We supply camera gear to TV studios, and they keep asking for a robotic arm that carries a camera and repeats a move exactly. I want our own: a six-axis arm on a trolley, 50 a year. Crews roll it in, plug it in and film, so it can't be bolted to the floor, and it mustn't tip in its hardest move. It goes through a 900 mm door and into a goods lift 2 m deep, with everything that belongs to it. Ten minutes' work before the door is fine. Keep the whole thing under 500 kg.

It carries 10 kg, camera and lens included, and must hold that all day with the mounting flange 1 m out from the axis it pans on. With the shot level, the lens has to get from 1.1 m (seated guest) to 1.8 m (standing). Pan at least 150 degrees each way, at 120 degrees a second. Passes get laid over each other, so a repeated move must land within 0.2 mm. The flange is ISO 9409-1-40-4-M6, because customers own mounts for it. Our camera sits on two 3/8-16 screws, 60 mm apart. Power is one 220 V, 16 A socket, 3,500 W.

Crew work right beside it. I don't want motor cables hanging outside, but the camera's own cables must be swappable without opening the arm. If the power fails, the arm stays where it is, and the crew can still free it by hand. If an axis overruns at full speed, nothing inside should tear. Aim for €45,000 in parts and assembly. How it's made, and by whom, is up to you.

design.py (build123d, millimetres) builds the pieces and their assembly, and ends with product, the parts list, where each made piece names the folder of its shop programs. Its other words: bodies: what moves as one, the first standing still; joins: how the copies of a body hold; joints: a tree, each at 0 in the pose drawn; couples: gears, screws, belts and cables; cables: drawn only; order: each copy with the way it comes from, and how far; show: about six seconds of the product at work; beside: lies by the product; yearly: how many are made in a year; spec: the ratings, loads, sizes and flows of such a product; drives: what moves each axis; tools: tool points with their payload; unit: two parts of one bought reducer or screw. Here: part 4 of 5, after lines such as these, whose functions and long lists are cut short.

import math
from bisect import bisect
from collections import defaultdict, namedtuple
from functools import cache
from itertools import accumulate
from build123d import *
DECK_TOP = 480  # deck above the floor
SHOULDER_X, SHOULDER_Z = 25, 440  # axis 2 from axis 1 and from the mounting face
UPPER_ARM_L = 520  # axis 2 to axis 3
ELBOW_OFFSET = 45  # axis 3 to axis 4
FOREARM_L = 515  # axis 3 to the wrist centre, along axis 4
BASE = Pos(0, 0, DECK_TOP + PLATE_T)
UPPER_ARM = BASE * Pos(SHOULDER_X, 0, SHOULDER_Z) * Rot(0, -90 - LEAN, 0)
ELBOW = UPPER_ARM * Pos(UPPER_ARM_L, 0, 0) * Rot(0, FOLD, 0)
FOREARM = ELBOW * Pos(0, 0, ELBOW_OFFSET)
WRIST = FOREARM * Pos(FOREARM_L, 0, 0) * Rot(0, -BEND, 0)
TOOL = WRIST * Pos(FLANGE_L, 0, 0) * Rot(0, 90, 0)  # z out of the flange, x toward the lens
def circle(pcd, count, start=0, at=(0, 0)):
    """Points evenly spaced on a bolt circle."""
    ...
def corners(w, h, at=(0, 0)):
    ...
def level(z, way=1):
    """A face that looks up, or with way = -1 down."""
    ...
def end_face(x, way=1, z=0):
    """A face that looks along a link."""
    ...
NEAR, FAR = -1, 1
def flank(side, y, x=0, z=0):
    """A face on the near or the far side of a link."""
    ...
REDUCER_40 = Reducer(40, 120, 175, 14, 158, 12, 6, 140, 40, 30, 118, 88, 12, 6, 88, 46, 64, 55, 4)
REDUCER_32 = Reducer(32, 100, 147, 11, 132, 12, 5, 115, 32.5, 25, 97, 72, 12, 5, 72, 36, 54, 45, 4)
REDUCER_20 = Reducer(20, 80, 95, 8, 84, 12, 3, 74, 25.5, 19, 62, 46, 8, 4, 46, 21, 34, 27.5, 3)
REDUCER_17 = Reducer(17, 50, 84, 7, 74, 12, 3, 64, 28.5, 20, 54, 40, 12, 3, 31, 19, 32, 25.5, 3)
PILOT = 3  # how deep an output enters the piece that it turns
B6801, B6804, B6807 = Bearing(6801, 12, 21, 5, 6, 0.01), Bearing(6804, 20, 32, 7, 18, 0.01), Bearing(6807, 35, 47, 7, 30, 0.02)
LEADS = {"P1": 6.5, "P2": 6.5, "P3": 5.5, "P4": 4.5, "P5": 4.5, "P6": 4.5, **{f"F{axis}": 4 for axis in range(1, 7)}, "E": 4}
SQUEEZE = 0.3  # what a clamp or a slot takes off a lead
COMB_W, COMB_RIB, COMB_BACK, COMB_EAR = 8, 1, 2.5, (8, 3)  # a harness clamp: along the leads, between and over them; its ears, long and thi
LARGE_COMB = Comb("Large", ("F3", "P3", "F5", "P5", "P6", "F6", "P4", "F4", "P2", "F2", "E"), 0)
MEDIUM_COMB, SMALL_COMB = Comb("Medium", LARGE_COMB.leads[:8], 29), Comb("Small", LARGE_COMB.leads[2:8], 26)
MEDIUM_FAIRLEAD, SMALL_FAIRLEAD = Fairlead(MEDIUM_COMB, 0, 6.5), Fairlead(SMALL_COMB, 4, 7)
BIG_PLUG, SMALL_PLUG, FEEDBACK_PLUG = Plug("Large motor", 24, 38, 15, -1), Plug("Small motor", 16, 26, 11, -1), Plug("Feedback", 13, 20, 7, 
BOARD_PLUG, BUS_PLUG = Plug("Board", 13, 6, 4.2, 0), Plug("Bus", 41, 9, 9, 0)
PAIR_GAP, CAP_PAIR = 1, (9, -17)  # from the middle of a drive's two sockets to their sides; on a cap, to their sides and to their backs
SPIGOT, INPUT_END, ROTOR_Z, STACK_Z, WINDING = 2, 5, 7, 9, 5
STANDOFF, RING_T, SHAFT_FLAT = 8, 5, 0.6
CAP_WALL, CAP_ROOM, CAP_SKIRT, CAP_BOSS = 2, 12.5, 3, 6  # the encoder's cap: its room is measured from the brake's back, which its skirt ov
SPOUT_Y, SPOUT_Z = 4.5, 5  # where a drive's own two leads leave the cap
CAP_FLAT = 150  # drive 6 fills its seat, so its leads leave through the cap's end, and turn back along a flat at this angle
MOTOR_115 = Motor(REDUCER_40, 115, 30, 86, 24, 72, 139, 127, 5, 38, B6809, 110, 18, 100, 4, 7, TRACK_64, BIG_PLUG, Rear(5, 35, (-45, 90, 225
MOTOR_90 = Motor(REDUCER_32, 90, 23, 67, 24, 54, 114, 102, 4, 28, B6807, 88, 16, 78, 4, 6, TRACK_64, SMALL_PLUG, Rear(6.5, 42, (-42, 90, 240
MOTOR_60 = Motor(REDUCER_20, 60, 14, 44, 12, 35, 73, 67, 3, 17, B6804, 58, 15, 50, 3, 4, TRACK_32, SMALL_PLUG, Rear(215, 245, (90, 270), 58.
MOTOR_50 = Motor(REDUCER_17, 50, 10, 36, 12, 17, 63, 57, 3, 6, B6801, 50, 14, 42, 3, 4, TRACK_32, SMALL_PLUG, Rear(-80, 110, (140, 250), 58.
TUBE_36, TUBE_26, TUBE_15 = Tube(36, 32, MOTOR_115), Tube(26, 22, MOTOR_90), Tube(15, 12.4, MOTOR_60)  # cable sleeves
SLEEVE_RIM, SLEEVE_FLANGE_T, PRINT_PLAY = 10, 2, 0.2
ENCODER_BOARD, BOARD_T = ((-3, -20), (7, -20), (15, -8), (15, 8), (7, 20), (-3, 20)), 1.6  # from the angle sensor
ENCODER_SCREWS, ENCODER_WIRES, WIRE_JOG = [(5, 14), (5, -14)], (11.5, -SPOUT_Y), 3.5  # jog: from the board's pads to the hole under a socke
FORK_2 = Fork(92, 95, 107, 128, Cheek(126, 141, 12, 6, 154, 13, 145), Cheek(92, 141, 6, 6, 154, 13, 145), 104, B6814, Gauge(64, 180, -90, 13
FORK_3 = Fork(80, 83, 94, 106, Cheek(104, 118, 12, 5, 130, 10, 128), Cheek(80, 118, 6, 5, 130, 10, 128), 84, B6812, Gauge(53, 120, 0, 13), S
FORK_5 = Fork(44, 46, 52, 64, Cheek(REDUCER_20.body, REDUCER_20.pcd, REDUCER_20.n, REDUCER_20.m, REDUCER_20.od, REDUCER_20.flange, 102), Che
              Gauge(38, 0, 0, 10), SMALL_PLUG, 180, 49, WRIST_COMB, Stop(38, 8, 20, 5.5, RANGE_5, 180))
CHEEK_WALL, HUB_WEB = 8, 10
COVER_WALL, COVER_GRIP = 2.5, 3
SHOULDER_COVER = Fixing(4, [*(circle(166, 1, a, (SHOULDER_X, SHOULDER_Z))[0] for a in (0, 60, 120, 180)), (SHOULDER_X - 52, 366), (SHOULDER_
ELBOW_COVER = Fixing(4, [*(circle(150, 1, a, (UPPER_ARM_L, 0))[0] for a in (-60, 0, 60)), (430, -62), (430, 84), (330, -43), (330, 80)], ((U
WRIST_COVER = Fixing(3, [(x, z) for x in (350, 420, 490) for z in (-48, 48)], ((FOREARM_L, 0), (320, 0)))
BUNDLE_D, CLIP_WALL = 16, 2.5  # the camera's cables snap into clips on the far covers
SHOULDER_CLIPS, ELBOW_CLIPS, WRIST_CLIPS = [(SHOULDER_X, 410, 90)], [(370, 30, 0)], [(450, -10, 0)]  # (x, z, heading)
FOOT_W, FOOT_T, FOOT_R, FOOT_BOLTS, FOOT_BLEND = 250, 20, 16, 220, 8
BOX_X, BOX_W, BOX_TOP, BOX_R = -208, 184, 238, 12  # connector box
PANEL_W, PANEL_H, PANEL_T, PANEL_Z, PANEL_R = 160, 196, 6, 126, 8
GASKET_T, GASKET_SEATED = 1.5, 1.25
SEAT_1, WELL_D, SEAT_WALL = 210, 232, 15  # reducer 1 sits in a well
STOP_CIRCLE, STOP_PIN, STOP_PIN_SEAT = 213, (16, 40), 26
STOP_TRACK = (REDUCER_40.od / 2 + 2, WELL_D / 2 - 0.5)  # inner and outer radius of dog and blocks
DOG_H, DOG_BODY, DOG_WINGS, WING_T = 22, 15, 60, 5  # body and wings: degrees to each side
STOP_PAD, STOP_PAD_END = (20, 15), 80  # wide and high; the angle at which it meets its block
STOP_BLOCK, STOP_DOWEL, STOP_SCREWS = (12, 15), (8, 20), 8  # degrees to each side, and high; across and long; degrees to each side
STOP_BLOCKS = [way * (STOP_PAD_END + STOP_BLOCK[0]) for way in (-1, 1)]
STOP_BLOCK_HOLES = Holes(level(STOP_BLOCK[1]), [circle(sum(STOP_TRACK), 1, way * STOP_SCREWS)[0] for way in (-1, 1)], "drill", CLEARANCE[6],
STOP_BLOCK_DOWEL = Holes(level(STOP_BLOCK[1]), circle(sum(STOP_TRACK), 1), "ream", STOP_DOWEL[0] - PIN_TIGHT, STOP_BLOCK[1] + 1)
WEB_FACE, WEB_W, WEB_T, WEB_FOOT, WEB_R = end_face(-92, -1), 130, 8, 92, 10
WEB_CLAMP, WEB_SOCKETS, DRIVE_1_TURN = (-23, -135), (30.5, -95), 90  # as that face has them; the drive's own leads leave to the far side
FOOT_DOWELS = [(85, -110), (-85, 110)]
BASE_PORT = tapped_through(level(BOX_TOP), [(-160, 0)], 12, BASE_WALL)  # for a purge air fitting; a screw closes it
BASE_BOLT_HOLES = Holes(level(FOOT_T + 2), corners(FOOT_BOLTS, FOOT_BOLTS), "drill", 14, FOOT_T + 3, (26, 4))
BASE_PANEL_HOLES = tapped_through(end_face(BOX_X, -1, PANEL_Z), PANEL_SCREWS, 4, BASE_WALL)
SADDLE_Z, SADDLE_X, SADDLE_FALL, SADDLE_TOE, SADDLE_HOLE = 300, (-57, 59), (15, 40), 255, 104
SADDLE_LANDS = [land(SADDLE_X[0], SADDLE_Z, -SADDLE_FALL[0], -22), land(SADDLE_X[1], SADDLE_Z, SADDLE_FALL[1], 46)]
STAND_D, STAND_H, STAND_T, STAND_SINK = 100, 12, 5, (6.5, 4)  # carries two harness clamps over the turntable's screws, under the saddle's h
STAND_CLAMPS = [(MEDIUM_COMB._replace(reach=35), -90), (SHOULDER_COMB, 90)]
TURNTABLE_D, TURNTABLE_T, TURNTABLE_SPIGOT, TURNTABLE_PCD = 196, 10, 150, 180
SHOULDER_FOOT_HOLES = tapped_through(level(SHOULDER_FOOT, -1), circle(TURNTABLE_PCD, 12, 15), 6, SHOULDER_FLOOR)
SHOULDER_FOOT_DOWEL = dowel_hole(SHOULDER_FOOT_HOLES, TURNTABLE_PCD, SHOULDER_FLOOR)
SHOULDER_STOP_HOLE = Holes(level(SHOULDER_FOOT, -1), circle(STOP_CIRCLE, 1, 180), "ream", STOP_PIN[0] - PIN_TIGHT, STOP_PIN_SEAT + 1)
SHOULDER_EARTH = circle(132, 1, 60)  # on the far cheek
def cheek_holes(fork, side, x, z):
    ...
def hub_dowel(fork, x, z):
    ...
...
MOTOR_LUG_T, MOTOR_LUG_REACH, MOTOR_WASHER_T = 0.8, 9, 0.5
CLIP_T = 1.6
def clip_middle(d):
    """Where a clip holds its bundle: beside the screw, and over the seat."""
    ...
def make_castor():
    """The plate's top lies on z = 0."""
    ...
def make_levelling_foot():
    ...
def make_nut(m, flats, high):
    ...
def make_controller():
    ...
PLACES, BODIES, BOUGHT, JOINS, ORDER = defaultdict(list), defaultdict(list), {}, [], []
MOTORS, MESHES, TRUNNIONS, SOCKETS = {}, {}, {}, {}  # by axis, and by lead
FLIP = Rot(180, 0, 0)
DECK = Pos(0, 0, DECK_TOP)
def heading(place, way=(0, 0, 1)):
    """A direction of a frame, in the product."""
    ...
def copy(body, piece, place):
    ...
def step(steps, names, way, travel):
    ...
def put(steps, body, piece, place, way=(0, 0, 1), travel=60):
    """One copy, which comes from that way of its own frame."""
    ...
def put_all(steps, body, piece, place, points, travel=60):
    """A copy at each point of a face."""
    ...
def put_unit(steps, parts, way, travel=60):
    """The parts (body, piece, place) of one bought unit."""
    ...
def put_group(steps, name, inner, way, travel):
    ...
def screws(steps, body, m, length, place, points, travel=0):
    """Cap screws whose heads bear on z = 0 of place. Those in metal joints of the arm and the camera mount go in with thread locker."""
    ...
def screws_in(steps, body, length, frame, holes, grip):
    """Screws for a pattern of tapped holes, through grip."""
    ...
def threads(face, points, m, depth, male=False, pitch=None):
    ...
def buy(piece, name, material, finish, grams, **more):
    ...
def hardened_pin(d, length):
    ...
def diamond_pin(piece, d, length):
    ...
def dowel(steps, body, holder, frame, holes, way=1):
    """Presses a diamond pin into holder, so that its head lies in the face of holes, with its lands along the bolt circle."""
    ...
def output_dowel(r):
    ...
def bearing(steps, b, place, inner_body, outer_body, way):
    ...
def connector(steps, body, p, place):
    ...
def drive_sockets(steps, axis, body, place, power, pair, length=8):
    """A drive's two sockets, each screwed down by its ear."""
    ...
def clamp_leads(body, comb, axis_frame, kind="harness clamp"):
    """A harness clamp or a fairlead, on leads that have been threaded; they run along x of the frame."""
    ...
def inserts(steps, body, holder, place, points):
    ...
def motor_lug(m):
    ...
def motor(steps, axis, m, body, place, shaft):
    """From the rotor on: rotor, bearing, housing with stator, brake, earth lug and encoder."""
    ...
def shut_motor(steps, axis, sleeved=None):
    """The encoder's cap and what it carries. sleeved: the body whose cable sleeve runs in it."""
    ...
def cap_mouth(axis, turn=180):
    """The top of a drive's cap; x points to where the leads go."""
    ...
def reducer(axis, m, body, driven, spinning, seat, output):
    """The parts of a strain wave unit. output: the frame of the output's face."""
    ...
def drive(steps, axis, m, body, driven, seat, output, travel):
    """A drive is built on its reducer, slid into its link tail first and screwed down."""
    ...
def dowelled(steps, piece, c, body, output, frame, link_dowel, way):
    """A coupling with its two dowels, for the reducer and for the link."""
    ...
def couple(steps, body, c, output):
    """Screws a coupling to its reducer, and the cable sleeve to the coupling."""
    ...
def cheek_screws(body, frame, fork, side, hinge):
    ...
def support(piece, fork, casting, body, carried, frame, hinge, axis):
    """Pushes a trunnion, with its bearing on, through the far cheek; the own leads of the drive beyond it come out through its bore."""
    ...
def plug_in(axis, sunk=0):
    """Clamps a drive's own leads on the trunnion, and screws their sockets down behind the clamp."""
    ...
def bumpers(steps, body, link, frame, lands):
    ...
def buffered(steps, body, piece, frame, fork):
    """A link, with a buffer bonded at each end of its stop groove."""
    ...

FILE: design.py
def close(steps, name, body, frame, fork, fixing):
    for side, word in ((NEAR, "Near"), (FAR, "Far")):
        put(steps, body, f"{word} {name} cover", frame, (0, side, 0), 40)
        screws_in(steps, body, 12 if fixing.m == 4 else 10, frame, cover_holes(fork, side, fixing), COVER_GRIP)


def build_trolley():
    legs, under, standing = corners(*LEGS, DECK_CENTRE), DECK_TOP - DECK_T, FOOT_PLATE_Z + FOOT_PLATE[2]
    deck, posts = put(ORDER, "frame", "Deck", DECK), []
    for x, y in legs:
        posts.append(put(ORDER, "frame", "Leg", Pos(x, y, under - LEG_L / 2), (0, 0, -1)))
        JOINS.append([posts[-1], deck, "weld"])  # MIG, as all of the frame
    (cx, cy), high, low, across = DECK_CENTRE, under - RAIL_H / 2, standing + 50, []
    for z in (high, low):
        for y, ends in ((legs[0][1], posts[:2]), (legs[2][1], posts[2:])):
            across.append(put(ORDER, "frame", "Cross rail", Pos(cx, y, z) * Rot(0, 90, 90), (0, -1, 0), 400))
            JOINS.extend([across[-1], end, "weld"] for end in ends)
    for x, z, ends in ((-TOP_RAILS / 2, high, across[:2]), (TOP_RAILS / 2, high, across[:2]), (legs[0][0], low, posts[::3]), (legs[1][0], low, posts[1:3])):
        rail = put(ORDER, "frame", "Long rail", Pos(x, cy, z) * Rot(90, 0, 0), (0, -1, 0), 400)
        JOINS.extend([rail, end, "weld"] for end in (*ends, *[deck] * (z == high)))
    for turn in (0, 180):
        JOINS.append([put(ORDER, "frame", "Skirt", Pos(cx, cy, under) * Rot(0, 0, turn), (0, 0, -1), 400), deck, "weld"])
    feet = [Pos(x, y, FOOT_PLATE_Z) * Rot(0, 0, 180 * (y > cy)) for x, y in legs]
    for foot, post in zip(feet, posts):
        JOINS.append([put(ORDER, "frame", "Foot plate", foot, (0, 0, -1)), post, "weld"])
    buy("Castor", "swivel castor 125 x 37 polyurethane, plate 100 x 85, 200 kg", "steel and polyurethane", "zinc steel", 1090)
    for foot in feet:
        put(ORDER, "frame", "Castor", foot * Pos(0, CASTOR_IN, 0), (0, 0, -1))
        screws(ORDER, "frame", 8, 16, foot * Pos(0, CASTOR_IN, -3) * FLIP, corners(60, 80), CASTOR_H)
    inner, front, underside = [], Pos(cx, legs[2][1], 0), FOOT_PLATE_Z - OUTRIGGER_H
    sides = [front * end_face(0, way, FOOT_PLATE_Z - OUTRIGGER_H / 2).location for way in (1, -1)]
    beam = put(inner, "frame", "Outrigger", sides[0])
    pads = [front * Pos(way * OUTRIGGER_FEET / 2, 0, underside - FOOT_PLATE[2]) for way in (-1, 1)]
    JOINS.extend([put(inner, "frame", "Foot pad", pad, (0, 0, -1)), beam, "weld"] for pad in pads)
    buy("Tube plug", f"ribbed end plug for {OUTRIGGER_H} x {LEG_W} box tube", "LDPE", "black plastic", 30)
    JOINS.extend([put(inner, "frame", "Tube plug", end * Pos(0, 0, OUTRIGGER_L / 2), travel=25), beam, "press"] for end in sides)
    put_group(ORDER, "outrigger", inner, [0, -1, 0], 100)
    screws(ORDER, "frame", 16, 20, front * Pos(0, 0, FOOT_PLATE_Z - OUTRIGGER_WALL) * FLIP, [(way * LEGS[0] / 2, 0) for way in (-1, 1)], OUTRIGGER_H)
    buy("Levelling foot", "levelling foot M16 x 160, base 80 with rubber pad, 800 kg", "steel and rubber", "zinc steel", 520, threads=threads(level(FOOT_TOP), [(0, 0)], 16, FOOT_TOP - 36, True))
    BOUGHT["Lock nut"] = {"bought": "ISO4035 M16"}
    for foot in feet[:2] + pads:
        put_unit(ORDER, [("frame", "Lock nut", foot * Pos(0, 0, -8))], [0, 0, -1])
        put(ORDER, "frame", "Levelling foot", foot * Pos(0, 0, -foot.position.Z), (0, 0, -1), 130)
    buy("Grommet", f"slit rubber cable grommet for a {GROMMET_HOLE[0]} x {GROMMET_HOLE[1]} opening, bore {TRUNK_D + 1}", "rubber EPDM", "black rubber", 75)
    JOINS.extend([put(ORDER, "frame", "Grommet", DECK * Pos(x, y) * Rot(0, 0, turn)), deck, "press"] for x, y, turn in GROMMETS)


CABINET_FRONT = DECK * Pos(DECK_CENTRE[0], CABINET_Y[0] + END_IN, 0)
CABINET_BACK = DECK * Pos(DECK_CENTRE[0], CABINET_Y[1] - END_IN, 0) * Rot(0, 0, 180)
CONTROLLER, SUPPLY, PENDANT = DECK * Pos(*CONTROLLER_AT), DECK * Pos(*SUPPLY_AT), Pos(500, 830, 0) * Rot(0, 0, 12)
BATTERY = DECK * Pos(*BATTERY_AT)
HOOD = DECK * Pos(DECK_CENTRE[0], sum(CABINET_Y) / 2, 0)
MAINS_PLUG = CABINET_BACK * flank(FAR, -330, MAINS_GLAND[0], 19.75 - DECK_TOP).location
DECK_LUGS, SHEET_LUGS = [DECK * Pos(*at) * Rot(0, 0, way) for at, way in DECK_EARTHS], {}


def earth_lugs(steps, places, body="frame"):
    """Lugs on bare metal, each under a toothed washer; gives the face that the first one's screw or nut bears on."""
    buy("Earth lug", "bare ring terminal 4 mm2, M5", "tinned copper", "nickel", 1.6)
    buy("Toothed washer", "toothed lock washer DIN 6797 A M5", "spring steel", "zinc steel", 0.2)
    step(steps, [copy(body, "Earth lug", place) for place in places], heading(places[0]), 15)
    step(steps, [copy(body, "Toothed washer", place * Pos(0, 0, LUG_T)) for place in places], heading(places[0]), 15)
    return places[0] * Pos(0, 0, LUG_T + TOOTHED_T)


def earth_stud(steps, sheet, outside, thick):
    """A stud in a sheet, with its lug and nut on the inside. outside: the sheet's outer face there, z inward and x down."""
    BOUGHT.update({"Earth stud": {"bought": "STUD M5x10"}, "Earth nut": {"bought": "ISO4032 M5"}})
    JOINS.append([put(steps, "frame", "Earth stud", outside, (0, 0, -1), 15), sheet, "press"])
    SHEET_LUGS[sheet] = outside * Pos(0, 0, thick)
    put(steps, "frame", "Earth nut", earth_lugs(steps, [SHEET_LUGS[sheet]]), travel=15)


def build_cabinet():
    buy("Controller", "six-axis robot controller 220 V 16 A 3500 W, with servo drives and their dynamic brakes, 24 V supply, filter, inrush limiter, fan, fuse and safety relay", "steel case", "dark grey paint", 24000)
    put(ORDER, "frame", "Controller", CONTROLLER)
    screws(ORDER, "frame", 6, 10, CONTROLLER * Pos(0, 0, 2), CONTROLLER_SCREWS)
    put(ORDER, "frame", buy("Release battery", "enclosed battery unit 24 V 1.2 Ah, sealed lead-acid, with charger and fuse", "steel case", "dark grey paint", 1700), BATTERY)
    screws(ORDER, "frame", 4, 10, BATTERY * Pos(0, 0, 2), SUPPLY_SCREWS)
    buy("Cable gland", "cable gland M16", "PA6", "black plastic", 8, threads=threads(level(0), [(0, 0)], GLAND_HOLE - 0.5, 9, True, 1.5))
    buy("Gland nut", "lock nut for a cable gland M16", "PA6", "black plastic", 2, threads=threads(level(5), [(0, 0)], GLAND_HOLE - 0.5, 5, False, 1.5))
    buy("Stop button", "emergency stop button 22 mm, two break contacts", "PA6", "red plastic", 45, threads=threads(level(0), [(0, 0)], BUTTON_HOLE - 0.5, 12, True, 1))
    buy("Stop button nut", "panel nut M22 x 1", "PA6", "black plastic", 3, threads=threads(level(5), [(0, 0)], BUTTON_HOLE - 0.5, 5, False, 1))
    earth_lugs(ORDER, DECK_LUGS)
    screws(ORDER, "frame", 5, 10, DECK * Pos(0, 0, LUG_T + TOOTHED_T), [at for at, _ in DECK_EARTHS])
    BOUGHT["Clinch nut"] = {"bought": "CLINCH M5"}
    gland, button = ("Cable gland", "Gland nut"), ("Stop button", "Stop button nut")
    for piece, place, (x, z), fittings in (("Cabinet front", CABINET_FRONT, FRONT_EARTH, [(gland, PENDANT_GLAND)]), ("Cabinet back", CABINET_BACK, BACK_EARTH, [(gland, MAINS_GLAND), (button, STOP_BUTTON)])):
        inner = []
        sheet = put(inner, "frame", piece, place)
        for holes in END_NUT_HOLES:
            JOINS.extend([nut, sheet, "press"] for nut in put_all(inner, "frame", "Clinch nut", place * holes.face.offset(-END_T).location * FLIP, [(u, -v) for u, v in holes.points], 10))
        earth_stud(inner, sheet, place * Plane((x, 0, z), (0, 0, -1), (0, 1, 0)).location, END_T)
        put_group(ORDER, piece.lower(), inner, [0, 0, 1], 60)
        screws(ORDER, "frame", 6, 10, place * Pos(0, END_SCREW_IN, END_T), [(x, 0) for x in END_FOOT_SCREWS])
        for (fitting, nut), at in fittings:
            put(ORDER, "frame", fitting, place * flank(NEAR, 0, *at).location)
            put(ORDER, "frame", nut, place * flank(FAR, END_T, *at).location)
    buy("Main switch", "rotary cam main switch 32 A 400 V, 0-1, 3-pole, with earth terminal", "PA6", "black plastic", 170, threads=threads(level(0), SWITCH_SCREWS, 4, 12))
    buy("Main switch handle", "padlockable main switch handle, plate 64 x 64", "PA6", "red plastic", 45)
    outside = CABINET_BACK * flank(NEAR, 0, *MAIN_SWITCH).location
    put(ORDER, "frame", "Main switch", outside * Pos(0, 0, -END_T), (0, 0, -1))
    put(ORDER, "frame", "Main switch handle", outside)
    screws(ORDER, "frame", 4, 12, outside * Pos(0, 0, SWITCH_PLATE[1] - SWITCH_SINK), SWITCH_SCREWS)
    buy("Window edging", "rubber edge trim, U section for 2 mm sheet", "rubber EPDM", "black rubber", 16)
    JOINS.append([put(ORDER, "frame", "Window edging", CABINET_FRONT * flank(NEAR, 0, *FRONT_WINDOW[:2]).location, travel=20), "Cabinet front-1", "press"])
    inner = []
    earth_stud(inner, put(inner, "frame", "Cabinet hood", HOOD), HOOD * Plane((DECK_W / 2, *HOOD_EARTH), (0, 0, -1), (-1, 0, 0)).location, HOOD_T)
    put_group(ORDER, "hood", inner, [0, 0, 1], 200)
    for place in (CABINET_FRONT, CABINET_BACK):
        for holes in END_NUT_HOLES:
            screws(ORDER, "frame", 5, 6, place * holes.face.offset(HOOD_T).location, holes.points)
    put(ORDER, "frame", buy("Camera supply", "enclosed DC converter 24 V to 12 V 100 W, with fuse", "aluminium case", "#9fb0c4 paint", 420), SUPPLY)
    screws(ORDER, "frame", 4, 10, SUPPLY * Pos(0, 0, 2), SUPPLY_SCREWS)
    put(ORDER, "frame", buy("Pendant", "teach pendant 24 V with emergency stop and enabling switch", "ABS", "black plastic", 1200), PENDANT)
    put(ORDER, "frame", buy("Mains plug", "European mains plug CEE 7/7, 16 A, rewireable", "PA6", "black plastic", 55), MAINS_PLUG, (0, -1, 0))


WEB = BASE * WEB_FACE.location
WEB_COMB = WEB * Pos(*WEB_CLAMP) * Rot(0, 0, 90)
PANEL = BASE * Plane((BOX_X - GASKET_SEATED, 0, PANEL_Z), (0, -1, 0), (-1, 0, 0)).location
ON_BASE_BOARD = PANEL * Pos(0, BASE_BOARD_Z, -BASE_BOARD_LIFT - BOARD_T) * Rot(0, 180, 0)
PANEL_LUGS = [PANEL * Pos(*at) * FLIP * Rot(0, 0, 180 * (at[0] > 0)) for at in PANEL_EARTHS]
BOARD_PLUGS = [(BOARD_PLUG, ON_BASE_BOARD * Pos(*at) * Rot(0, 0, 180) * Pos(0, -BOARD_PLUG.long / 2)) for at in BOARD_SOCKETS] + [(BUS_PLUG, ON_BASE_BOARD * Pos(*BUS_SOCKET))]


def build_base():
    BOUGHT.update({"Washer M12": {"bought": "ISO7089 M12"}, "Base dowel": {"bought": "ISO2338 10x20"}, "Dowel 8x20": {"bought": "ISO2338 8x20"}})
    put(ORDER, "frame", "Mounting plate", BASE)
    put_all(ORDER, "frame", "Washer M12", BASE, PLATE_BOLTS)
    screws(ORDER, "frame", 12, 40, BASE * Pos(0, 0, 2.5), PLATE_BOLTS)
    JOINS.extend([pin, "Mounting plate-1", "press"] for pin in put_all(ORDER, "frame", "Base dowel", BASE * Pos(0, 0, -PLATE_DOWELS.depth), FOOT_DOWELS))
    put(ORDER, "frame", "Base", BASE)
    put_all(ORDER, "frame", "Washer M12", BASE * Pos(0, 0, FOOT_T - 2), BASE_BOLT_HOLES.points)
    screws(ORDER, "frame", 12, 40, BASE * Pos(0, 0, FOOT_T + 0.5), BASE_BOLT_HOLES.points)
    put(ORDER, "frame", "Washer M12", BASE * Pos(*BASE_PORT.points[0], BOX_TOP))
    screws_in(ORDER, "frame", 16, BASE, BASE_PORT, 2.5)
    well = BASE * Pos(0, 0, SEAT_1)
    drive(ORDER, 1, MOTOR_115, "frame", "shoulder", well * Rot(0, 0, DRIVE_1_TURN), OUTPUT_1, 200)
    drive_sockets(ORDER, 1, "frame", WEB * Pos(*WEB_SOCKETS) * Rot(0, 0, 180), BIG_PLUG, (PAIR_GAP, 0))
    (wide, high), long = STOP_PAD, round(math.radians(STOP_PAD_END - DOG_BODY) * (STOP_TRACK[1] - STOP_PAD[0] / 2))
    buy("Stop pad", f"polyurethane flat bar {wide} x {high}, {long} long, 95 Shore A", "polyurethane", "yellow plastic", 0.00115 * wide * high * long)
    for angle in STOP_BLOCKS:
        inner, place = [], well * Rot(0, 0, angle)
        block = put(inner, "frame", "Stop block", place)
        JOINS.append([put(inner, "frame", "Dowel 8x20", place * Pos(*STOP_BLOCK_DOWEL.points[0], STOP_DOWEL[1] / 2) * FLIP, travel=25), block, "press"])
        put_group(ORDER, f"stop block {angle}", inner, [0, 0, 1], 60)
        screws(ORDER, "frame", 6, 20, place * Pos(0, 0, STOP_BLOCK[1] - STOP_BLOCK_HOLES.sink[1]), STOP_BLOCK_HOLES.points)
        JOINS.append([put(ORDER, "frame", "Stop pad", well * Rot(0, 0, math.copysign(STOP_PAD_END + DOG_BODY, angle) / 2)), block, "glue"])
    JOINS.append([put(ORDER, "frame", "Stop dog", well), "Base-1", "rests"])

def build_panel():
    """The harness has been drawn up through axis 1 and is clamped through the window; the panel is wired in front of it, on the service loop."""
    inner, outside = [], PANEL * Pos(0, 0, PANEL_T)
    clamp_leads("frame", LARGE_COMB, WEB_COMB)
    put(inner, "frame", "Connector panel", PANEL)
    name = "heavy-duty connector size 10 B, modular: 20 contacts 400 V 16 A, 36 signal contacts and earth"
    put(inner, "frame", buy("Connector housing", name, "aluminium", "light grey paint", 220), outside * Pos(0, CONNECTOR_Z, 0))
    screws_in(inner, "frame", 10, PANEL, PANEL_TAPS[0], 4)
    earth_lugs(inner, PANEL_LUGS)
    screws(inner, "frame", 5, 8, PANEL * FLIP * Pos(0, 0, LUG_T + TOOTHED_T), [(x, -y) for x, y in PANEL_EARTHS])
    buy("Release button", "momentary push button 12 mm, 24 V 2 A", "stainless steel", "black steel", 9, threads=threads(level(0), [(0, 0)], 12, 12, True, 0.75))
    buy("Release button nut", "panel nut M12 x 0.75", "brass", "nickel", 1, threads=threads(level(2), [(0, 0)], 12, 2, False, 0.75))
    put_all(inner, "frame", "Button guard", outside, RELEASE_BUTTONS, 15)
    put_all(inner, "frame", "Release button", outside * Pos(0, 0, GUARD_WALL), RELEASE_BUTTONS, 40)
    put_all(inner, "frame", "Release button nut", PANEL * FLIP, [(x, -y) for x, y in RELEASE_BUTTONS], 25)
    buy("Board standoff", f"hexagon standoff M2.5 x {BASE_BOARD_LIFT}, male and female", "brass", "brass", 4,
        threads=threads(level(0), [(0, 0)], 2.5, PANEL_T, True) + threads(level(BASE_BOARD_LIFT), [(0, 0)], 2.5, 5.5))
    put_all(inner, "frame", "Board standoff", ON_BASE_BOARD * Pos(0, 0, -BASE_BOARD_LIFT - BOARD_T), BASE_BOARD_SCREWS)
    board = put(inner, "frame", "Base board", ON_BASE_BOARD * Pos(0, 0, -BOARD_T))
    screws(inner, "frame", 2.5, 6, ON_BASE_BOARD, BASE_BOARD_SCREWS)
    JOINS.extend([connector(inner, "frame", p, place), board, "solder"] for p, place in BOARD_PLUGS)
    put(ORDER, "frame", "Panel gasket", PANEL * Pos(0, 0, -GASKET_SEATED))
    put_group(ORDER, "connector panel", inner, heading(PANEL), 50)
    screws_in(ORDER, "frame", 16, BASE, BASE_PANEL_HOLES, PANEL_T + GASKET_SEATED)
    put(ORDER, "frame", buy("Connector hood", name, "aluminium", "light grey paint", 260), outside * Pos(0, CONNECTOR_Z, 0))


OUTPUT_1 = BASE * Pos(0, 0, SEAT_1 + REDUCER_40.top)
OUTPUT_2 = BASE * flank(NEAR, FORK_2.link, SHOULDER_X, SHOULDER_Z).location
OUTPUT_3 = UPPER_ARM * flank(NEAR, FORK_3.link, UPPER_ARM_L).location
OUTPUT_4 = FOREARM * end_face(SEAT_4 + REDUCER_20.top).location
REDUCER_5, MOTOR_5 = FOREARM * flank(FAR, -FORK_5.pad - REDUCER_20.flange, FOREARM_L).location, FOREARM * MOTOR_5_SEAT.face.location
OUTPUT_5 = WRIST * flank(FAR, PILOT - FORK_5.link).location
OUTPUT_6 = TOOL * Pos(0, 0, -TOOL_FLANGE_T) * Rot(0, 0, 180 - 180 / REDUCER_17.out_n)
SHOULDER_LUG = BASE * SHOULDER_EARTH_HOLE.face.offset(FORK_2.far.flange_t).location * Pos(*SHOULDER_EARTH[0]) * Rot(0, 0, 90)
STAND = OUTPUT_1 * Pos(0, 0, HUB_WEB + SLEEVE_FLANGE_T + STAND_H)  # its top
ARM_COMB = UPPER_ARM * ARM_BAR.location
HARNESS_CLIP = FOREARM * CLIP_LUG_HOLE.face.location * Rot(0, 0, 180)


def build_shoulder():
    inner = []
    shoulder = put(inner, "shoulder", "Shoulder", BASE)
    bumpers(inner, "shoulder", shoulder, BASE, SADDLE_LANDS)
    dowelled(inner, "Turntable", TURNTABLE, "shoulder", OUTPUT_1, BASE, SHOULDER_FOOT_DOWEL, -1)
    screws_in(inner, "shoulder", 20, BASE, SHOULDER_FOOT_HOLES, TURNTABLE_T)
    under = BASE * SHOULDER_STOP_HOLE.face.location * Pos(*SHOULDER_STOP_HOLE.points[0])
    JOINS.append([put(inner, "shoulder", hardened_pin(*STOP_PIN), under * Pos(0, 0, -STOP_PIN_SEAT), travel=30), shoulder, "press"])
    put_group(ORDER, "shoulder", inner, [0, 0, 1], 60)
    couple(ORDER, "shoulder", TURNTABLE, OUTPUT_1)
    inner = []
    inserts(inner, "shoulder", put(inner, "shoulder", "Clamp stand", STAND * Pos(0, 0, -STAND_H)), STAND, STAND_INSERTS)
    put_group(ORDER, "clamp stand", inner, [0, 0, 1], 70)
    screws(ORDER, "shoulder", 3, 16, STAND * Pos(0, 0, -STAND_SINK[1]), sleeve_screws(TUBE_36))
    for comb, angle in STAND_CLAMPS:
        clamp_leads("shoulder", comb, STAND * Rot(0, 0, angle))
    buy("Saddle plug", "rubber blanking plug for a 104 mm hole", "rubber EPDM", "black rubber", 32)
    JOINS.append([put(ORDER, "shoulder", "Saddle plug", BASE * Pos(0, 0, SADDLE_Z)), shoulder, "press"])


def hub_top(c, output):
    """The face of a hub's flange; x points to where the leads come from."""
    return output * c.flange_holes.face.location * Rot(0, 0, c.way)


def join_hub(axis, piece, c, fork, body, frame, hinge, output, on_hub, on_cap):
    """Fits hub and sleeve. The harness is drawn through, and gets its clamp or fairlead on the hub and, through the open far cheek, on the drive's cap."""
    comb = c.tube.motor.rear.comb
    dowelled(ORDER, piece, c, body, output, frame, hub_dowel(fork, *hinge), 1)
    cheek_screws(body, frame, fork, NEAR, hinge)
    couple(ORDER, body, c, output)
    clamp_leads(body, comb._replace(reach=comb_reach(c)), hub_top(c, output), on_hub)
    clamp_leads(MOTORS[axis][3], comb._replace(reach=-comb.reach), cap_mouth(axis, 0), on_cap)


def build_upper_arm():
    inner, hinge = [], (SHOULDER_X, SHOULDER_Z)
    bumpers(inner, "upper arm", put(inner, "upper arm", "Upper arm", UPPER_ARM), UPPER_ARM, CROTCH_LANDS)
    drive(inner, 2, MOTOR_115, "upper arm", "shoulder", UPPER_ARM * flank(NEAR, FORK_2.link - REDUCER_40.top).location * Rot(0, 0, 180), OUTPUT_2, 170)
    put_group(ORDER, "upper arm", inner, heading(UPPER_ARM, (1, 0, 0)), 260)
    join_hub(2, "Shoulder hub", SHOULDER_HUB, FORK_2, "shoulder", BASE, hinge, OUTPUT_2, "harness clamp", "fairlead")
    clamp_leads("upper arm", MEDIUM_COMB._replace(reach=0), ARM_COMB)
    support("Shoulder trunnion", FORK_2, "Shoulder-1", "shoulder", "upper arm", BASE, hinge, 2)
    plug_in(2)
    screws(ORDER, "shoulder", 5, 25, earth_lugs(ORDER, [SHOULDER_LUG], "shoulder"), [(0, 0)])


def build_elbow():
    inner, hinge = [], (UPPER_ARM_L, 0)
    put(inner, "elbow", "Elbow block", ELBOW)
    BOUGHT["Eye plug"] = {"bought": "ISO4026 M12x12", "finish": "blackened steel"}
    put(inner, "elbow", "Eye plug", ELBOW * Pos(EYE_X, 0, EYE_SEAT_Z), travel=20)
    drive(inner, 3, MOTOR_90, "elbow", "upper arm", ELBOW * flank(NEAR, FORK_3.link - REDUCER_32.top).location * Rot(0, 0, 180), OUTPUT_3, 150)
    drive(inner, 4, MOTOR_60, "elbow", "forearm", ELBOW * NOSE_SEATS[1].face.location * Rot(0, 0, 90), OUTPUT_4, 140)
    put_group(ORDER, "elbow block", inner, heading(UPPER_ARM, (1, 0, 0)), 230)
    join_hub(3, "Elbow hub", ELBOW_HUB, FORK_3, "upper arm", UPPER_ARM, hinge, OUTPUT_3, "fairlead", "harness clamp")
    support("Elbow trunnion", FORK_3, "Upper arm-1", "upper arm", "elbow", UPPER_ARM, hinge, 3)
    plug_in(3)


def cable_clip(body, d, place):
    put(ORDER, body, buy(f"Cable clip {d}", f"P-clip {d} mm, rubber-lined steel, M5", "steel and rubber", "black rubber", 0.55 * d), place, travel=25)
    screws(ORDER, body, 5, 12, place * Pos(0, 0, CLIP_T), [(0, 0)])


def build_forearm():
    inner = []
    forearm = put(inner, "forearm", "Forearm", FOREARM)
    dowelled(inner, "Roll hub", ROLL_HUB, "forearm", OUTPUT_4, FOREARM, FOREARM_BACK_DOWEL, -1)
    screws_in(inner, "forearm", 16, FOREARM, FOREARM_BACK_HOLES, ROLL_HUB_T)
    put_group(ORDER, "forearm", inner, heading(OUTPUT_4), 40)
    couple(ORDER, "forearm", ROLL_HUB, OUTPUT_4)
    cable_clip("forearm", HARNESS_D, HARNESS_CLIP)
    buy("Fork plug", "rubber blanking plug for a 56 mm hole", "rubber EPDM", "black rubber", 11)
    JOINS.append([put(ORDER, "forearm", "Fork plug", FOREARM * end_face(CROTCH_5).location), forearm, "press"])
    inner, r = [], REDUCER_20
    buffered(inner, "wrist", "Wrist housing", WRIST, FORK_5)
    put_group(ORDER, "wrist housing", inner, heading(FOREARM, (1, 0, 0)), 130)
    step(ORDER, reducer(5, MOTOR_60, "forearm", "wrist", "input 5", REDUCER_5, OUTPUT_5), heading(REDUCER_5, (0, 0, -1)), 50)
    screws_in(ORDER, "forearm", 14, FOREARM, cheek_holes(FORK_5, NEAR, FOREARM_L, 0), r.flange)
    dowel(ORDER, "wrist", "Wrist housing-1", OUTPUT_5, output_dowel(r))
    screws(ORDER, "wrist", r.out_m, 12, OUTPUT_5 * Pos(0, 0, WRIST_WEB), WRIST_OUTPUT_HOLES.points)
    support("Wrist trunnion", FORK_5, forearm, "forearm", "wrist", FOREARM, (FOREARM_L, 0), 6)
    build_belt_drive()


def build_belt_drive():
    inner, place = [], MOTOR_5 * FLIP * Rot(0, 0, MOTOR_5_TURN)
    plate, outward = put(inner, "forearm", "Wrist motor plate", MOTOR_5 * FLIP), place * FLIP
    race, outer = bearing(inner, B6801, place * Pos(0, 0, -NOSE_BEARING), "rotor 5", "forearm", (0, 0, 1))
    shaft = put(inner, "rotor 5", "Wrist motor shaft", place, travel=50)
    JOINS.extend([[outer, plate, "press"], [race, shaft, "press"]])
    put(inner, "rotor 5", buy("Key", f"parallel key DIN 6885 A {KEY[0]} x {KEY[0]} x {KEY[1]}", "steel C45", "steel", 0.5), outward * Pos(PULLEY_BORE / 2 - KEY[2], 0, KEY_Z) * Rot(0, 90, 0), travel=10)
    motor(inner, 5, MOTOR_60, "forearm", place, shaft)
    shut_motor(inner, 5)
    put_group(ORDER, "motor 5", inner, heading(MOTOR_5), 110)
    screws_in(ORDER, "forearm", 16, FOREARM, MOTOR_5_HOLES, MOTOR_PLATE[2])
    put(ORDER, "rotor 5", buy("Pulley", f"flanged timing pulley HTD 3M, {PULLEY_TEETH} teeth, {BELT_W} mm belt, bore {PULLEY_BORE}, keyway", "aluminium 6061", "aluminium", 42), outward * Pos(0, 0, PULLEY_Z), travel=30)
    washer = outward * Pos(0, 0, TEETH_Z + PULLEY_W - PULLEY_RECESS)
    put(ORDER, "rotor 5", buy("Pulley washer", "end washer 14 x 3.2 x 1.2", "steel", "zinc steel", 1.3), washer, travel=20)
    screws(ORDER, "rotor 5", 3, 8, washer * Pos(0, 0, 1.2), [(0, 0)])
    pulley = REDUCER_5 * Pos(0, 0, -REDUCER_20.depth - INPUT_END) * FLIP
    put(ORDER, "input 5", "Reducer pulley", pulley, travel=30)
    screws(ORDER, "input 5", REDUCER_20.in_m, 10, pulley * REDUCER_PULLEY_HOLES.face.location, REDUCER_PULLEY_HOLES.points)
    buy("Wrist belt", f"timing belt HTD 3M, {BELT_W} wide, endless, {BELT_TEETH * BELT_PITCH} long, {BELT_TEETH} teeth", "rubber", "black rubber", 6, flexible=True)
    ORDER.append({"put": [copy("forearm", "Wrist belt", MOTOR_5 * Pos(BELT_CENTRES / 2, 0, TEETH_Z + PULLEY_W / 2))], "in_place": "wound"})


LID_CLIP = ELBOW * LID.offset(LID_T).location * Pos(*LID_HOLES.points[3])
BRACKET_CLIP = TOOL * Pos(*BRACKET_CLIP_HOLE.points[0], -PILOT) * Rot(0, 180, 0)


def build_wrist():
    """Drive 6's leads are fed ahead of it, in at the nose and out through the trunnion."""
    drive(ORDER, 6, MOTOR_50, "wrist", "tool", WRIST * WRIST_NOSE_SEAT.face.location * Rot(0, 0, CAP_FLAT), OUTPUT_6, 120)
    plug_in(6, FORK_5.pad + FORK_5.far.flange_t - SHELF_Y)
    inner = []
    dowel(inner, "tool", put(inner, "tool", "Tool flange", TOOL), OUTPUT_6, output_dowel(REDUCER_17), -1)
    put_group(ORDER, "tool flange", inner, heading(TOOL), 60)
    screws(ORDER, "tool", 3, 12, TOOL * Pos(0, 0, -FLANGE_SCREW_HOLES.sink[1]), FLANGE_SCREW_HOLES.points)
    close(ORDER, "shoulder", "shoulder", BASE, FORK_2, SHOULDER_COVER)
    close(ORDER, "elbow", "upper arm", UPPER_ARM, FORK_3, ELBOW_COVER)
    close(ORDER, "wrist", "forearm", FOREARM, FORK_5, WRIST_COVER)
    put(ORDER, "elbow", "Elbow lid", ELBOW * LID.location)
    screws(ORDER, "elbow", 5, 10, ELBOW * LID.offset(LID_T).location, LID_HOLES.points[:3])
    cable_clip("elbow", BUNDLE_D, LID_CLIP)


def build_camera():
    inner = []
    bracket = put(inner, "tool", "Camera bracket", TOOL)
    JOINS.append([put(inner, "tool", diamond_pin("Flange dowel", 6, 12), TOOL * Pos(*BRACKET_DOWEL.points[0], BRACKET_DOWEL.depth - 12), (0, 0, -1), 20), bracket, "press"])
    put_group(ORDER, "bracket", inner, heading(TOOL), 30)
    screws_in(ORDER, "tool", 12, TOOL, FLANGE_TAPS, BRACKET_TOP - BRACKET_SCREW_HOLES.sink[1])
    cable_clip("tool", BUNDLE_D, BRACKET_CLIP)
    put(ORDER, "tool", "Clamp base", TOOL)
    screws_in(ORDER, "tool", 16, TOOL, BRACKET_TAPS, CLAMP_FLOOR - BRACKET_TOP - CLAMP_SCREW_HOLES.sink[1])
    inner = []
    name = "box camera 12 V 24 W with B4 zoom lens"
    buy("Camera", name, "magnesium", "#2e3138 paint", 1700, threads=threads(level(CAMERA_Z, -1), SLIDE_SCREW_HOLES.points, CAMERA_SCREW_D, 10, False, CAMERA_SCREW_PITCH))
    buy("Lens", name, "aluminium and glass", "black paint", 2000)
    buy("Camera screw", "camera screw 3/8-16 x 16", "stainless steel", "steel", 14, threads=threads(level(0), [(0, 0)], CAMERA_SCREW_D, 16, True, CAMERA_SCREW_PITCH))
    put_unit(inner, [("tool", "Camera", TOOL), ("tool", "Lens", TOOL * Pos(CAMERA_X[1] + 12, 0, LENS_Z) * Rot(0, 90, 0))], None)
    put(inner, "tool", "Camera slide", TOOL, (0, 0, -1))
    put_all(inner, "tool", "Camera screw", TOOL * SLIDE_SCREW_HOLES.face.offset(-SLIDE_SCREW_HOLES.sink[1]).location, SLIDE_SCREW_HOLES.points, 30)
    screws_in(inner, "tool", 8, TOOL, SLIDE_CATCH_HOLES, 0)
    ORDER.extend([{"group": "camera", "steps": inner}, {"put": ["@camera"], "path": [heading(TOOL, (0, -5, 0)), heading(TOOL, (0, 0, 30))]}])  # lowered, then pushed under the lip
    JOINS.append([put(ORDER, "tool", "Clamp jaw", TOOL, (0, -1, 0)), "Camera slide-1", "clamp"])
    screws(ORDER, "tool", 5, 20, TOOL * JAW_HOLES.face.location, JAW_SCREWS)


for stage in (build_trolley, build_cabinet, build_base, build_shoulder, build_panel, build_upper_arm, build_elbow, build_forearm, build_wrist, build_camera):
    stage()


# ================================================================ Cables
FRAMES = {"frame": BASE, "shoulder": BASE, "upper arm": UPPER_ARM, "elbow": ELBOW, "forearm": FOREARM, "wrist": WRIST, "tool": TOOL}
LEAD_COLOURS = {"P": "orange rubber", "F": "green rubber", "E": "#a8c030 plastic"}
# The corners of the free loops that take the twist of axes 1 and 4, and the radii of the free bends
UNDER_WEB, BASE_LOOP_Z = (WEB_FACE.origin.X - 8, WEB_CLAMP[0]), 25
BASE_LOOP = ((*UNDER_WEB, 80), *((x, y, BASE_LOOP_Z) for x, y in (UNDER_WEB, (15, -95), (85, -20), (0, 0))), (0, 0, 105))
FOREARM_LOOP = ((256, 0, 0), (282, 0, 0), (354, 54, -10), (354, 48, 40), (268, 16, 38))
BASE_LOOP_R, ARM_LOOP_R, FOREARM_LOOP_R, MOUTH_R = 35, 40, 24, 20
ROW_OFFSET, ROW_CLOSED, ROW_GUIDED = 2.7, 0.44, 0.9  # where leads lie in two rows, each from the middle; a row's width there and in a fairlead, as a part of that in its clamp
WRIST_LOOP_R, WRIST_LOOP_GAP = 37, 5  # drive 6's own leads, under the far cover: from axis 5, and from each other


def via(body, *points, frame=None, radius=None):
    """Corners of a way; radius, where they are rounded wider than the rest of it."""
    return [(body, ((frame or FRAMES[body]) * Pos(*point)).position, radius) for point in points]


def abreast(middle, aside):
    """The corners of a lead that keeps its place in a bundle; it starts aside from the bundle's middle."""
    points, aside = [Vector(point) for point in middle], Vector(aside)
    legs, way = [(b - a).normalized() for a, b in zip(points, points[1:])], [points[0] + aside]
    for corner, before, after in zip(points[1:], legs, legs[1:] + legs[-1:]):
        aside -= before * (aside.dot(before + after) / before.dot(before + after))
        way.append(corner + aside)
    return way


def cable(d, finish, way, radius=None):
    """A cable along a way whose corners are rounded."""
    points = [point for _, point, _ in way]
    legs = [b - a for a, b in zip(points, points[1:])]
    wanted = [0, *((wider or radius or 3.6 * d) * math.tan(math.radians(a.get_angle(b)) / 2) for (*_, wider), a, b in zip(way[1:], legs, legs[1:])), 0]
    shares = [min(1, (leg.length - 1) / max(a + b, 1)) for leg, a, b in zip(legs, wanted, wanted[1:])]
    through = [(*way[0][:2], legs[0])]
    for (body, corner, _), before, after, reach, *share in zip(way[1:], legs, legs[1:], wanted[1:], shares, shares[1:]):
        reach = max(reach * min(share), 1)
        through += [(body, corner - before.normalized() * reach, before), (body, corner + after.normalized() * reach, after)]
    through.append((*way[-1][:2], legs[-1]))
    return {"d": d, "finish": finish, "through": [[body, [round(v, 1) for v in point], [round(v, 3) for v in along.normalized()]] for body, point, along in through]}

# The inner harness and the drives' own leads are robot torsion cable, rated +-360 degrees a metre for 5 million cycles: fine-stranded ETFE cores, loose in a braided sleeve.
# There are four of 0.75 mm2 in P1 and P2, of 0.5 in P3 and of 0.25 in P4 to P6, each with a brake pair; an F lead has four pairs with spiral screens.
# Their crimped contacts are pushed into the plugs when the leads have been threaded.
# At each of axes 1 to 4, a lead has half a metre or more between its clamps, which sit on marks. There it is tied to nothing, and is greased to turn and slide in sleeve and fairlead.
# A joint stands in the middle of its range when its second clamp is tightened.
def through(lead, comb, body, mouth, reach, order=1, ahead=-4):
    """Out of a cable sleeve, and on through a clamp that lies along x."""
    d, lane, row = LEADS[lead], order * comb.lanes[lead], row_of(lead, comb)
    x, y, lift = ROW_OFFSET * row + ahead, max(min(ROW_CLOSED * lane, 14 - d), d - 14), 1.3 * d - row + abs(lane) / 6
    return via(body, (x, y, -30), (x, y, lift), (reach - COMB_W / 2, lane, (d - SQUEEZE) / 2), (reach + 28, lane, (d - SQUEEZE) / 2), frame=mouth)


def row_of(lead, comb):
    """Away from a clamp, its leads close up in two rows."""
    return (-1) ** comb.leads.index(lead)


def guided(lead, f, mouth, reach, order=1):
    """Out of a cable sleeve, and loosely through one of the upper arm's fairleads, which lies along x."""
    lane, row, high = f.comb.lanes[lead], order * row_of(lead, f.comb), f.sill + f.high / 2
    x, y, lift = ROW_OFFSET * row - 3.5, ROW_CLOSED * lane, max(high, 5 + abs(lane) / 6) - row
    return via("upper arm", (x, y, -30), (x, y, lift), *((reach + on, ROW_GUIDED * lane, high) for on in (-COMB_W / 2, 28)), frame=mouth, radius=MOUTH_R)


def cap_end(lead, axis):
    *_, body, m = MOTORS[axis]
    return through(lead, m.rear.comb, body, cap_mouth(axis), m.rear.comb.reach, -1)


def hub_end(lead, c, body, output):
    return through(lead, c.tube.motor.rear.comb, body, hub_top(c, output), comb_reach(c))


def plugged(lead, far=10):
    """The last of a lead's way, into its plug."""
    body, place, p = SOCKETS[lead]
    return via(body, (0, 1.5 * p.long + far, 0), (0, 1.5 * p.long - 2, 0), frame=place)


def board_end(k):
    p, place = BOARD_PLUGS[k]
    return via("frame", (0, 1.5 * p.long - 1, p.high / 2), (0, 1.5 * p.long + 14, p.high / 2), frame=place)


def contact(x, y, far=25):
    """From the back of the base's connector."""
    return via("frame", (x, CONNECTOR_Z + y, PANEL_T - 16), (x, CONNECTOR_Z + y, PANEL_T - 18 - far), frame=PANEL)


def lug_end(body, place, far=20):
    return via(body, (LUG_REACH - 2, 0, LUG_D / 2), (LUG_REACH + far, 0, LUG_D / 2), frame=place)


def service_loop(lead, foot):
    """From the panel down and up again, and over to the web, where the lead hangs down to foot. The loop lets the panel be drawn 150 mm out."""
    y = foot.Y
    if lead[0] == "P":
        way = contact(LARGE_COMB.lanes.get(lead, -24), -8, 21) + via("frame", (-176, 0.7 * y + 9, 35), (-136, y, 35), (foot.X - 42, y, 185))
    else:
        start = lug_end("frame", PANEL_LUGS[1], 14) + via("frame", (-186, -18, 116)) if lead == "E" else board_end(int(lead[1]) - 1)
        way = start + via("frame", (-152, 0.7 * y + 9, 105), (-152, y, 44), (-123, y, 44), (-123, y, 176))
    return way + via("frame", (foot.X, y, way[-1][1].Z), foot, frame=FLOOR)


def harness(lead):
    """The way of one lead from the base to its plug: through the hollow drives on the near side, and over to the far cheek of its own joint."""
    kind, axis, d = lead[0], int(lead[1:] or 2), LEADS[lead]
    if axis == 1:
        return service_loop(lead, plugged(lead)[-1][1])
    side = FAR if axis == 2 else NEAR
    comb, angle = STAND_CLAMPS[axis == 2]
    lane = comb.lanes[lead]
    way = service_loop(lead, (WEB_COMB * Pos(12, LARGE_COMB.lanes[lead], (d - SQUEEZE) / 2)).position)
    way += via("frame", *abreast(BASE_LOOP, (ROW_OFFSET * row_of(lead, LARGE_COMB), -ROW_CLOSED * LARGE_COMB.lanes[lead], 0)), radius=BASE_LOOP_R)
    way += through(lead, comb, "shoulder", STAND * Rot(0, 0, angle), comb.reach, ahead=3)
    if axis == 2:
        x = SHOULDER_X + {"P": -13, "F": 7.5, "E": SHOULDER_EARTH[0][0]}[kind]
        way += via("shoulder", (0.4 * x, 109.5, 268), (0.8 * x, 109.5, 325))
        return way + (lug_end("shoulder", SHOULDER_LUG, 12)[::-1] if kind == "E" else plugged(lead, 6 if kind == "P" else 30))
    way += via("shoulder", (lane + 6, 109.5 * side, 268), (lane + 22, 109.5 * side, 328))
    way += hub_end(lead, SHOULDER_HUB, "shoulder", OUTPUT_2)[::-1] + guided(lead, MEDIUM_FAIRLEAD, cap_mouth(2), MEDIUM_COMB.reach, -1)
    rise, low = ROW_OFFSET * row_of(lead, comb), (d - SQUEEZE) / 2
    way += via("upper arm", *((x, y + rise, ARM_BAR.origin.Z - ROW_CLOSED * lane) for x, y in ((112, 60), (190, 12))), radius=ARM_LOOP_R)  # between the ribs, in a slack bow
    way += via("upper arm", (-30, lane, low), (40 if lead == "F3" else 55, lane, low), frame=ARM_COMB, radius=ARM_LOOP_R)
    if axis == 3:
        return way + via("upper arm", (380 - 3 * rise, 108, 5 - 2 * rise)) + plugged(lead, 25)
    lane, hub = SMALL_COMB.lanes[lead], hub_top(ELBOW_HUB, OUTPUT_3)
    way += via("upper arm", (190, lane, SMALL_FAIRLEAD.sill + SMALL_FAIRLEAD.high / 2), frame=hub, radius=ARM_LOOP_R)  # across the arm in a wide S
    way += guided(lead, SMALL_FAIRLEAD, hub, comb_reach(ELBOW_HUB))[::-1] + cap_end(lead, 3)
    if axis == 4:
        return way + via("elbow", (75, 53, ELBOW_OFFSET - 20 + 18 * (kind == "F"))) + plugged(lead, 30 if kind == "P" else 39)
    y, z = 2.4 * (1 if axis == 6 else -1), 2.4 * (1 if kind == "P" else -1)
    reach, high = clip_middle(HARNESS_D)
    way += via("elbow", (90 - z, 42, 28 + lane), (90 - z, y, ELBOW_OFFSET + z), (122, y, ELBOW_OFFSET + z), radius=FOREARM_LOOP_R)
    behind = (FOREARM_LOOP[-1][0], CLIP_LUG[1] / 2 + high, CLIP_LUG_AT[1] + reach)  # the loop comes down behind the clip
    way += via("forearm", *abreast((*FOREARM_LOOP, behind), (0, y, z))[:-1], Vector(behind) + (z, y, z), radius=FOREARM_LOOP_R)
    way += via("forearm", (-14, reach + z, high + y), frame=HARNESS_CLIP)
    if axis == 5:
        return way + plugged(lead, 14)
    return way + via("forearm", (345, 41, -20 + z), (372, 44, 2 * z), (398, 63, 3 * z)) + plugged(lead)


def trunnion_end(lead):
    """Out of a trunnion's bore, round a slack loop that takes the joint's twist, and through the clamp into the socket."""
    fork, body, top = TRUNNIONS[int(lead[1])]
    s, lane, low, wide = 1 if lead[0] == "P" else -1, fork.comb.lanes[lead], (LEADS[lead] - SQUEEZE) / 2, 0.37 * fork.far.flange
    if fork.comb.reach < 0:
        way = [(6, s * 14, 9), (6, s * 54, 9), (-64, s * 50, 6), (-64, lane, low), (-20, lane, low)]
        return via(body, *way, frame=top) + via(body, (0, -12, 0), (0, 2, 0), frame=SOCKETS[lead][1])
    if fork is FORK_5:  # side by side, once round the axis
        r, x = (middle + s * WRIST_LOOP_GAP / 2 for middle in (WRIST_LOOP_R, fork.comb.reach - 21))
        return (via(body, (x - 17, 8, 10), (x - 3, -r, 8), frame=top) + via(body, (-r, -r, 5), (-r, r, 5), frame=top, radius=r - 7)
                + via(body, (x, r, 4), (x, lane, low), (fork.backs + 2, lane, low), frame=top))
    way = [(-2, s * 4, 7), (-wide, s * 4, 7), (-wide, s * wide, 5), (-0.15 * wide, s * wide, 5), (fork.comb.reach - 12, lane, low), (fork.backs + 2, lane, low)]
    return via(body, *way, frame=top)


def own_lead(lead):
    """A drive's own lead, from under its cap to its socket."""
    axis, s, d = int(lead[1]), 1 if lead[0] == "P" else -1, LEADS[lead]
    *_, place, body, m = MOTORS[axis]
    start, z, r, solder = m.lead if s > 0 else m.wires, m.brake_back + SPOUT_Z, 3.1 * d, m.brake_back + STANDOFF + BOARD_T
    if m.rear.spout is None:
        return cable(2, LEAD_COLOURS["F"], via(body, (start[0] - 1, start[1], solder), (start[0] - WIRE_JOG - 1, start[1], m.cap_top + 1), frame=place))
    out = m.rear.bore / 2 + CAP_WALL + m.rear.spout
    if axis == 1:
        way = via(body, (*start, z), (out + r + 1, s * SPOUT_Y, z), (out + r + 1, s * SPOUT_Y, z + 46), frame=place) + via(body, (0, -48, 0), (0, 2, 0), frame=SOCKETS[lead][1])
    elif axis == 6:
        beside = m.brake_d / 2 + CAP_WALL + 3
        way = via(body, (*start, z if s > 0 else solder), (*start, m.cap_top + r), frame=place)
        way += via(body, (beside, -s * 3, r), (beside, -s * 3, -r - 3), frame=cap_mouth(axis, CAP_FLAT)) + trunnion_end(lead)
    else:
        wide, over = s * (SPOUT_Y + 2 * r + 1), m.cap_top + d / 2 + 1
        way = via(body, (*start, z), (out + r, s * SPOUT_Y, z), (out + r, wide, z + 7), (out - r, wide, over + 3 * (s < 0)), (m.hollow / 2 - 3, s * 8, over), frame=place) + trunnion_end(lead)
    return cable(d, LEAD_COLOURS[lead[0]], way, r)


def stator_leads(axis):
    """From the windings, through housing and brake, where the brake's pair and the earth core join them."""
    *_, place, body, m = MOTORS[axis]
    end = m.cap_top + 1 if m.rear.spout is None else m.brake_back + SPOUT_Z
    return cable(m.lead_d - 1, "black rubber", via(body, (*m.lead, m.wall - 2), (*m.lead, end), frame=place))


def earth_core(axis):
    """From the motor's lug, round the pole ring to its power lead."""
    *_, place, body, m = MOTORS[axis]
    round_ring = [(*circle(m.rear.bore - 4, 1, angle)[0], m.brake_back + 2) for angle in range(int(m.rear.lead) + 12, m.rear.earth - 22, 36)][::-1]
    return cable(1.6, LEAD_COLOURS["E"], via(body, (MOTOR_LUG_REACH - 1, 0, 1.6), frame=place * motor_lug(m)) + via(body, *round_ring, (*m.lead, m.brake_back + 2), frame=place))


def release_lead(x, y):
    """Two cores from the connector to a button: the enabling button has 24 V in and out, each of the others that switched 24 V and its brake's core."""
    up = math.copysign(1, y)
    return cable(2.5, "grey rubber", contact(0.5 * x, 9 if y > 0 else -14, 12) + via("frame", (0.8 * x, y - 20 * up, -26), (x, y - 10 * up, -26), (x, y, -14), frame=PANEL))


def clipped(body, fork, clips):
    """The bundle's way through a cover's clips."""
    along = lambda turn, s: (s * math.cos(math.radians(turn)), s * math.sin(math.radians(turn)))
    return via(body, *((x + along(turn, s)[0], fork.far.face + BUNDLE_D / 2 + 1, z + along(turn, s)[1]) for x, z, turn in clips for s in (-35, 35)))


def earth_lead(lug, way, other=None):
    """Green and yellow, 4 mm2: from a lug along a way, to another lug if there is one."""
    return cable(4, LEAD_COLOURS["E"], lug_end("frame", lug) + way + (lug_end("frame", other)[::-1] if other else []))


FLOOR = Pos(0, 0, 0)
CONTROLLER_FACE = -CONTROLLER_SIZE[1] / 2 - 30
# The bundle's loops behind the base and beside the forearm let axes 1 and 4 turn 170 degrees either way
CAMERA_BUNDLE = (via("frame", (-150, CONTROLLER_FACE, 120), (-150, -450, 120), (-70, -450, 8), (325, -450, 8), (315, -465, 200), frame=CONTROLLER) + via("shoulder", (110, 175, 270), (SHOULDER_X, 156, 330))
                 + clipped("shoulder", FORK_2, SHOULDER_CLIPS)[1:] + via("upper arm", (90, 175, -20), (250, 137, 30)) + clipped("upper arm", FORK_3, ELBOW_CLIPS)[1:] + via("upper arm", (470, 140, 85))
                 + via("elbow", (-112, 125, -55), (-160, 105, 45), (-125, 100, 135), (-10, 100, 143), (78, 100, 124))
                 + via("elbow", *((x, *clip_middle(BUNDLE_D)) for x in (-32, 45)), frame=LID_CLIP) + via("elbow", (265, 190, -38)) + via("forearm", (375, 150, -35))
                 + clipped("forearm", FORK_5, WRIST_CLIPS) + via("forearm", (540, 88, -85), (610, 65, -112)) + via("wrist", (45, 58, -158), (75, 50, -100))
                 + via("tool", (30, 56, -6), (-55, 45, -13), (-150, 45, -13), (-245, 40, 22), (-312, 20, 72)))
CABLES = [*(cable(d, LEAD_COLOURS[lead[0]], harness(lead), 3.1 * d) for lead, d in LEADS.items()),
          *(own_lead(lead) for lead in SOCKETS if lead not in ("P4", "P5")),
          *(lead(axis) for lead in (stator_leads, earth_core) for axis in MOTORS),
          *(release_lead(*at) for at in RELEASE_BUTTONS),
          cable(1.3, "grey rubber", board_end(6) + via("frame", (0, BASE_BOARD_Z + 49, -20), (0, CONNECTOR_Z + 40, -22), frame=PANEL) + contact(0, 14, 10)[::-1]),  # ribbon
          cable(BUNDLE_D, "black rubber", CAMERA_BUNDLE, 55),
          *(cable(6, "black rubber", CAMERA_BUNDLE[-1:] + via("tool", (CAMERA_X[0] - far - 30, y, z - 25), (CAMERA_X[0] - far - 22, y, z), (CAMERA_X[0] - far, y, z))) for (y, z), far in zip(CAMERA_PLUGS, (62, 40))),
          cable(5, "black rubber", via("tool", (CAMERA_X[1] + 26, 26, 206), (5, 30, 206), (15, 52, 150), (10, 48, 110))),
          cable(4, "black rubber", via("tool", (CAMERA_X[1], -20, 56), (22, -20, 54), (22, 10, 28), (-22, 20, 42), (-10, 10, 84))),
          cable(TRUNK_D, "light grey rubber", via("frame", (0, CONNECTOR_Z, 116), (6, CONNECTOR_Z, 184), frame=PANEL)
                + via("frame", *((*GROMMETS[k][:2], z) for k, z in ((0, 20), (0, -150), (1, -150), (1, 120))), frame=DECK) + via("frame", (-50, CONTROLLER_FACE, 120), frame=CONTROLLER), 70),
          cable(6, "black rubber", via("frame", (0, 80, 30), (0, 150, 30), (-40, 300, 70), (-40, 490, 70), (-40, 515, 70), frame=SUPPLY)),
          cable(6, "black rubber", via("frame", (0, -80, 30), (0, -105, 30), (40, -135, 30), (40, -160, 30), frame=BATTERY)),
          cable(6, "red rubber", via("frame", (170, CONTROLLER_FACE, 40), (170, -300, 40), frame=CONTROLLER) + via("frame", (PENDANT_GLAND[0], 60, PENDANT_GLAND[1]), (PENDANT_GLAND[0], -80, PENDANT_GLAND[1]), frame=CABINET_FRONT)
                + via("frame", (185, 100, 490), (180, -150, 484), (222, -150, 484), (222, 160, 486), (310, 170, 490), (330, 300, 330), (345, 640, 4), (490, 620, 4), (690, 700, 4), (690, 812, 30), (630, 806, 30), frame=FLOOR), 60),
          cable(5, "yellow rubber", via("frame", (STOP_BUTTON[0], 35, STOP_BUTTON[1]), (STOP_BUTTON[0], 150, STOP_BUTTON[1]), (-100, 215, 100), (-100, 283, 100), frame=CABINET_BACK)),
          cable(9, "black rubber", via("frame", (-100, 283, 45), (-100, 215, 45), (MAIN_SWITCH[0] + 15, 110, MAIN_SWITCH[1]), (MAIN_SWITCH[0] + 15, SWITCH_BODY[1], MAIN_SWITCH[1]), frame=CABINET_BACK)),
          cable(9, "black rubber", via("frame", *((MAIN_SWITCH[0] - 15, y, MAIN_SWITCH[1]) for y in (SWITCH_BODY[1], 100)), *((MAINS_GLAND[0], y, MAINS_GLAND[1]) for y in (100, -150)),
                                       (MAINS_GLAND[0], -170, 19.75 - DECK_TOP), frame=CABINET_BACK) + via("frame", (0, 0, 53), frame=MAINS_PLUG)),
          earth_lead(DECK_LUGS[0], via("frame", (152.5, 320, 3), frame=DECK), SHEET_LUGS["Cabinet front-1"]),
          earth_lead(DECK_LUGS[1], via("frame", (112, 610, 50), (CONTROLLER_AT[0] + CONTROLLER_SIZE[0] / 2, 610, 50), frame=DECK)),
          earth_lead(DECK_LUGS[2], via("frame", (230, 680, 3), (235, 880, 3), frame=DECK), SHEET_LUGS["Cabinet hood-1"]),
          earth_lead(DECK_LUGS[3], via("frame", (202.5, 1150, 3), frame=DECK), SHEET_LUGS["Cabinet back-1"]),
          earth_lead(PANEL_LUGS[0], via("frame", (10, -60, -45), frame=PANEL) + contact(-16, -13, 35)[::-1])]

if __name__ == "__main__":
    assembly = Compound(children=[
        *[place * make_deck() for place in PLACES["Deck"]],  # Deck
        *[place * make_leg() for place in PLACES["Leg"]],  # Leg
        *[place * make_cross_rail() for place in PLACES["Cross rail"]],  # Cross rail
        *[place * make_long_rail() for place in PLACES["Long rail"]],  # Long rail
        *[place * make_skirt() for place in PLACES["Skirt"]],  # Skirt
        *[place * make_foot_plate() for place in PLACES["Foot plate"]],  # Foot plate
        *[place * make_castor() for place in PLACES["Castor"]],  # Castor
        *[place * make_outrigger() for place in PLACES["Outrigger"]],  # Outrigger
        *[place * make_foot_pad() for place in PLACES["Foot pad"]],  # Foot pad
        *[place * make_tube_plug() for place in PLACES["Tube plug"]],  # Tube plug
        *[place * make_nut(16, 24, 8) for place in PLACES["Lock nut"]],  # Lock nut
        *[place * make_levelling_foot() for place in PLACES["Levelling foot"]],  # Levelling foot
        *[place * make_grommet() for place in PLACES["Grommet"]],  # Grommet
        *[place * make_controller() for place in PLACES["Controller"]],  # Controller
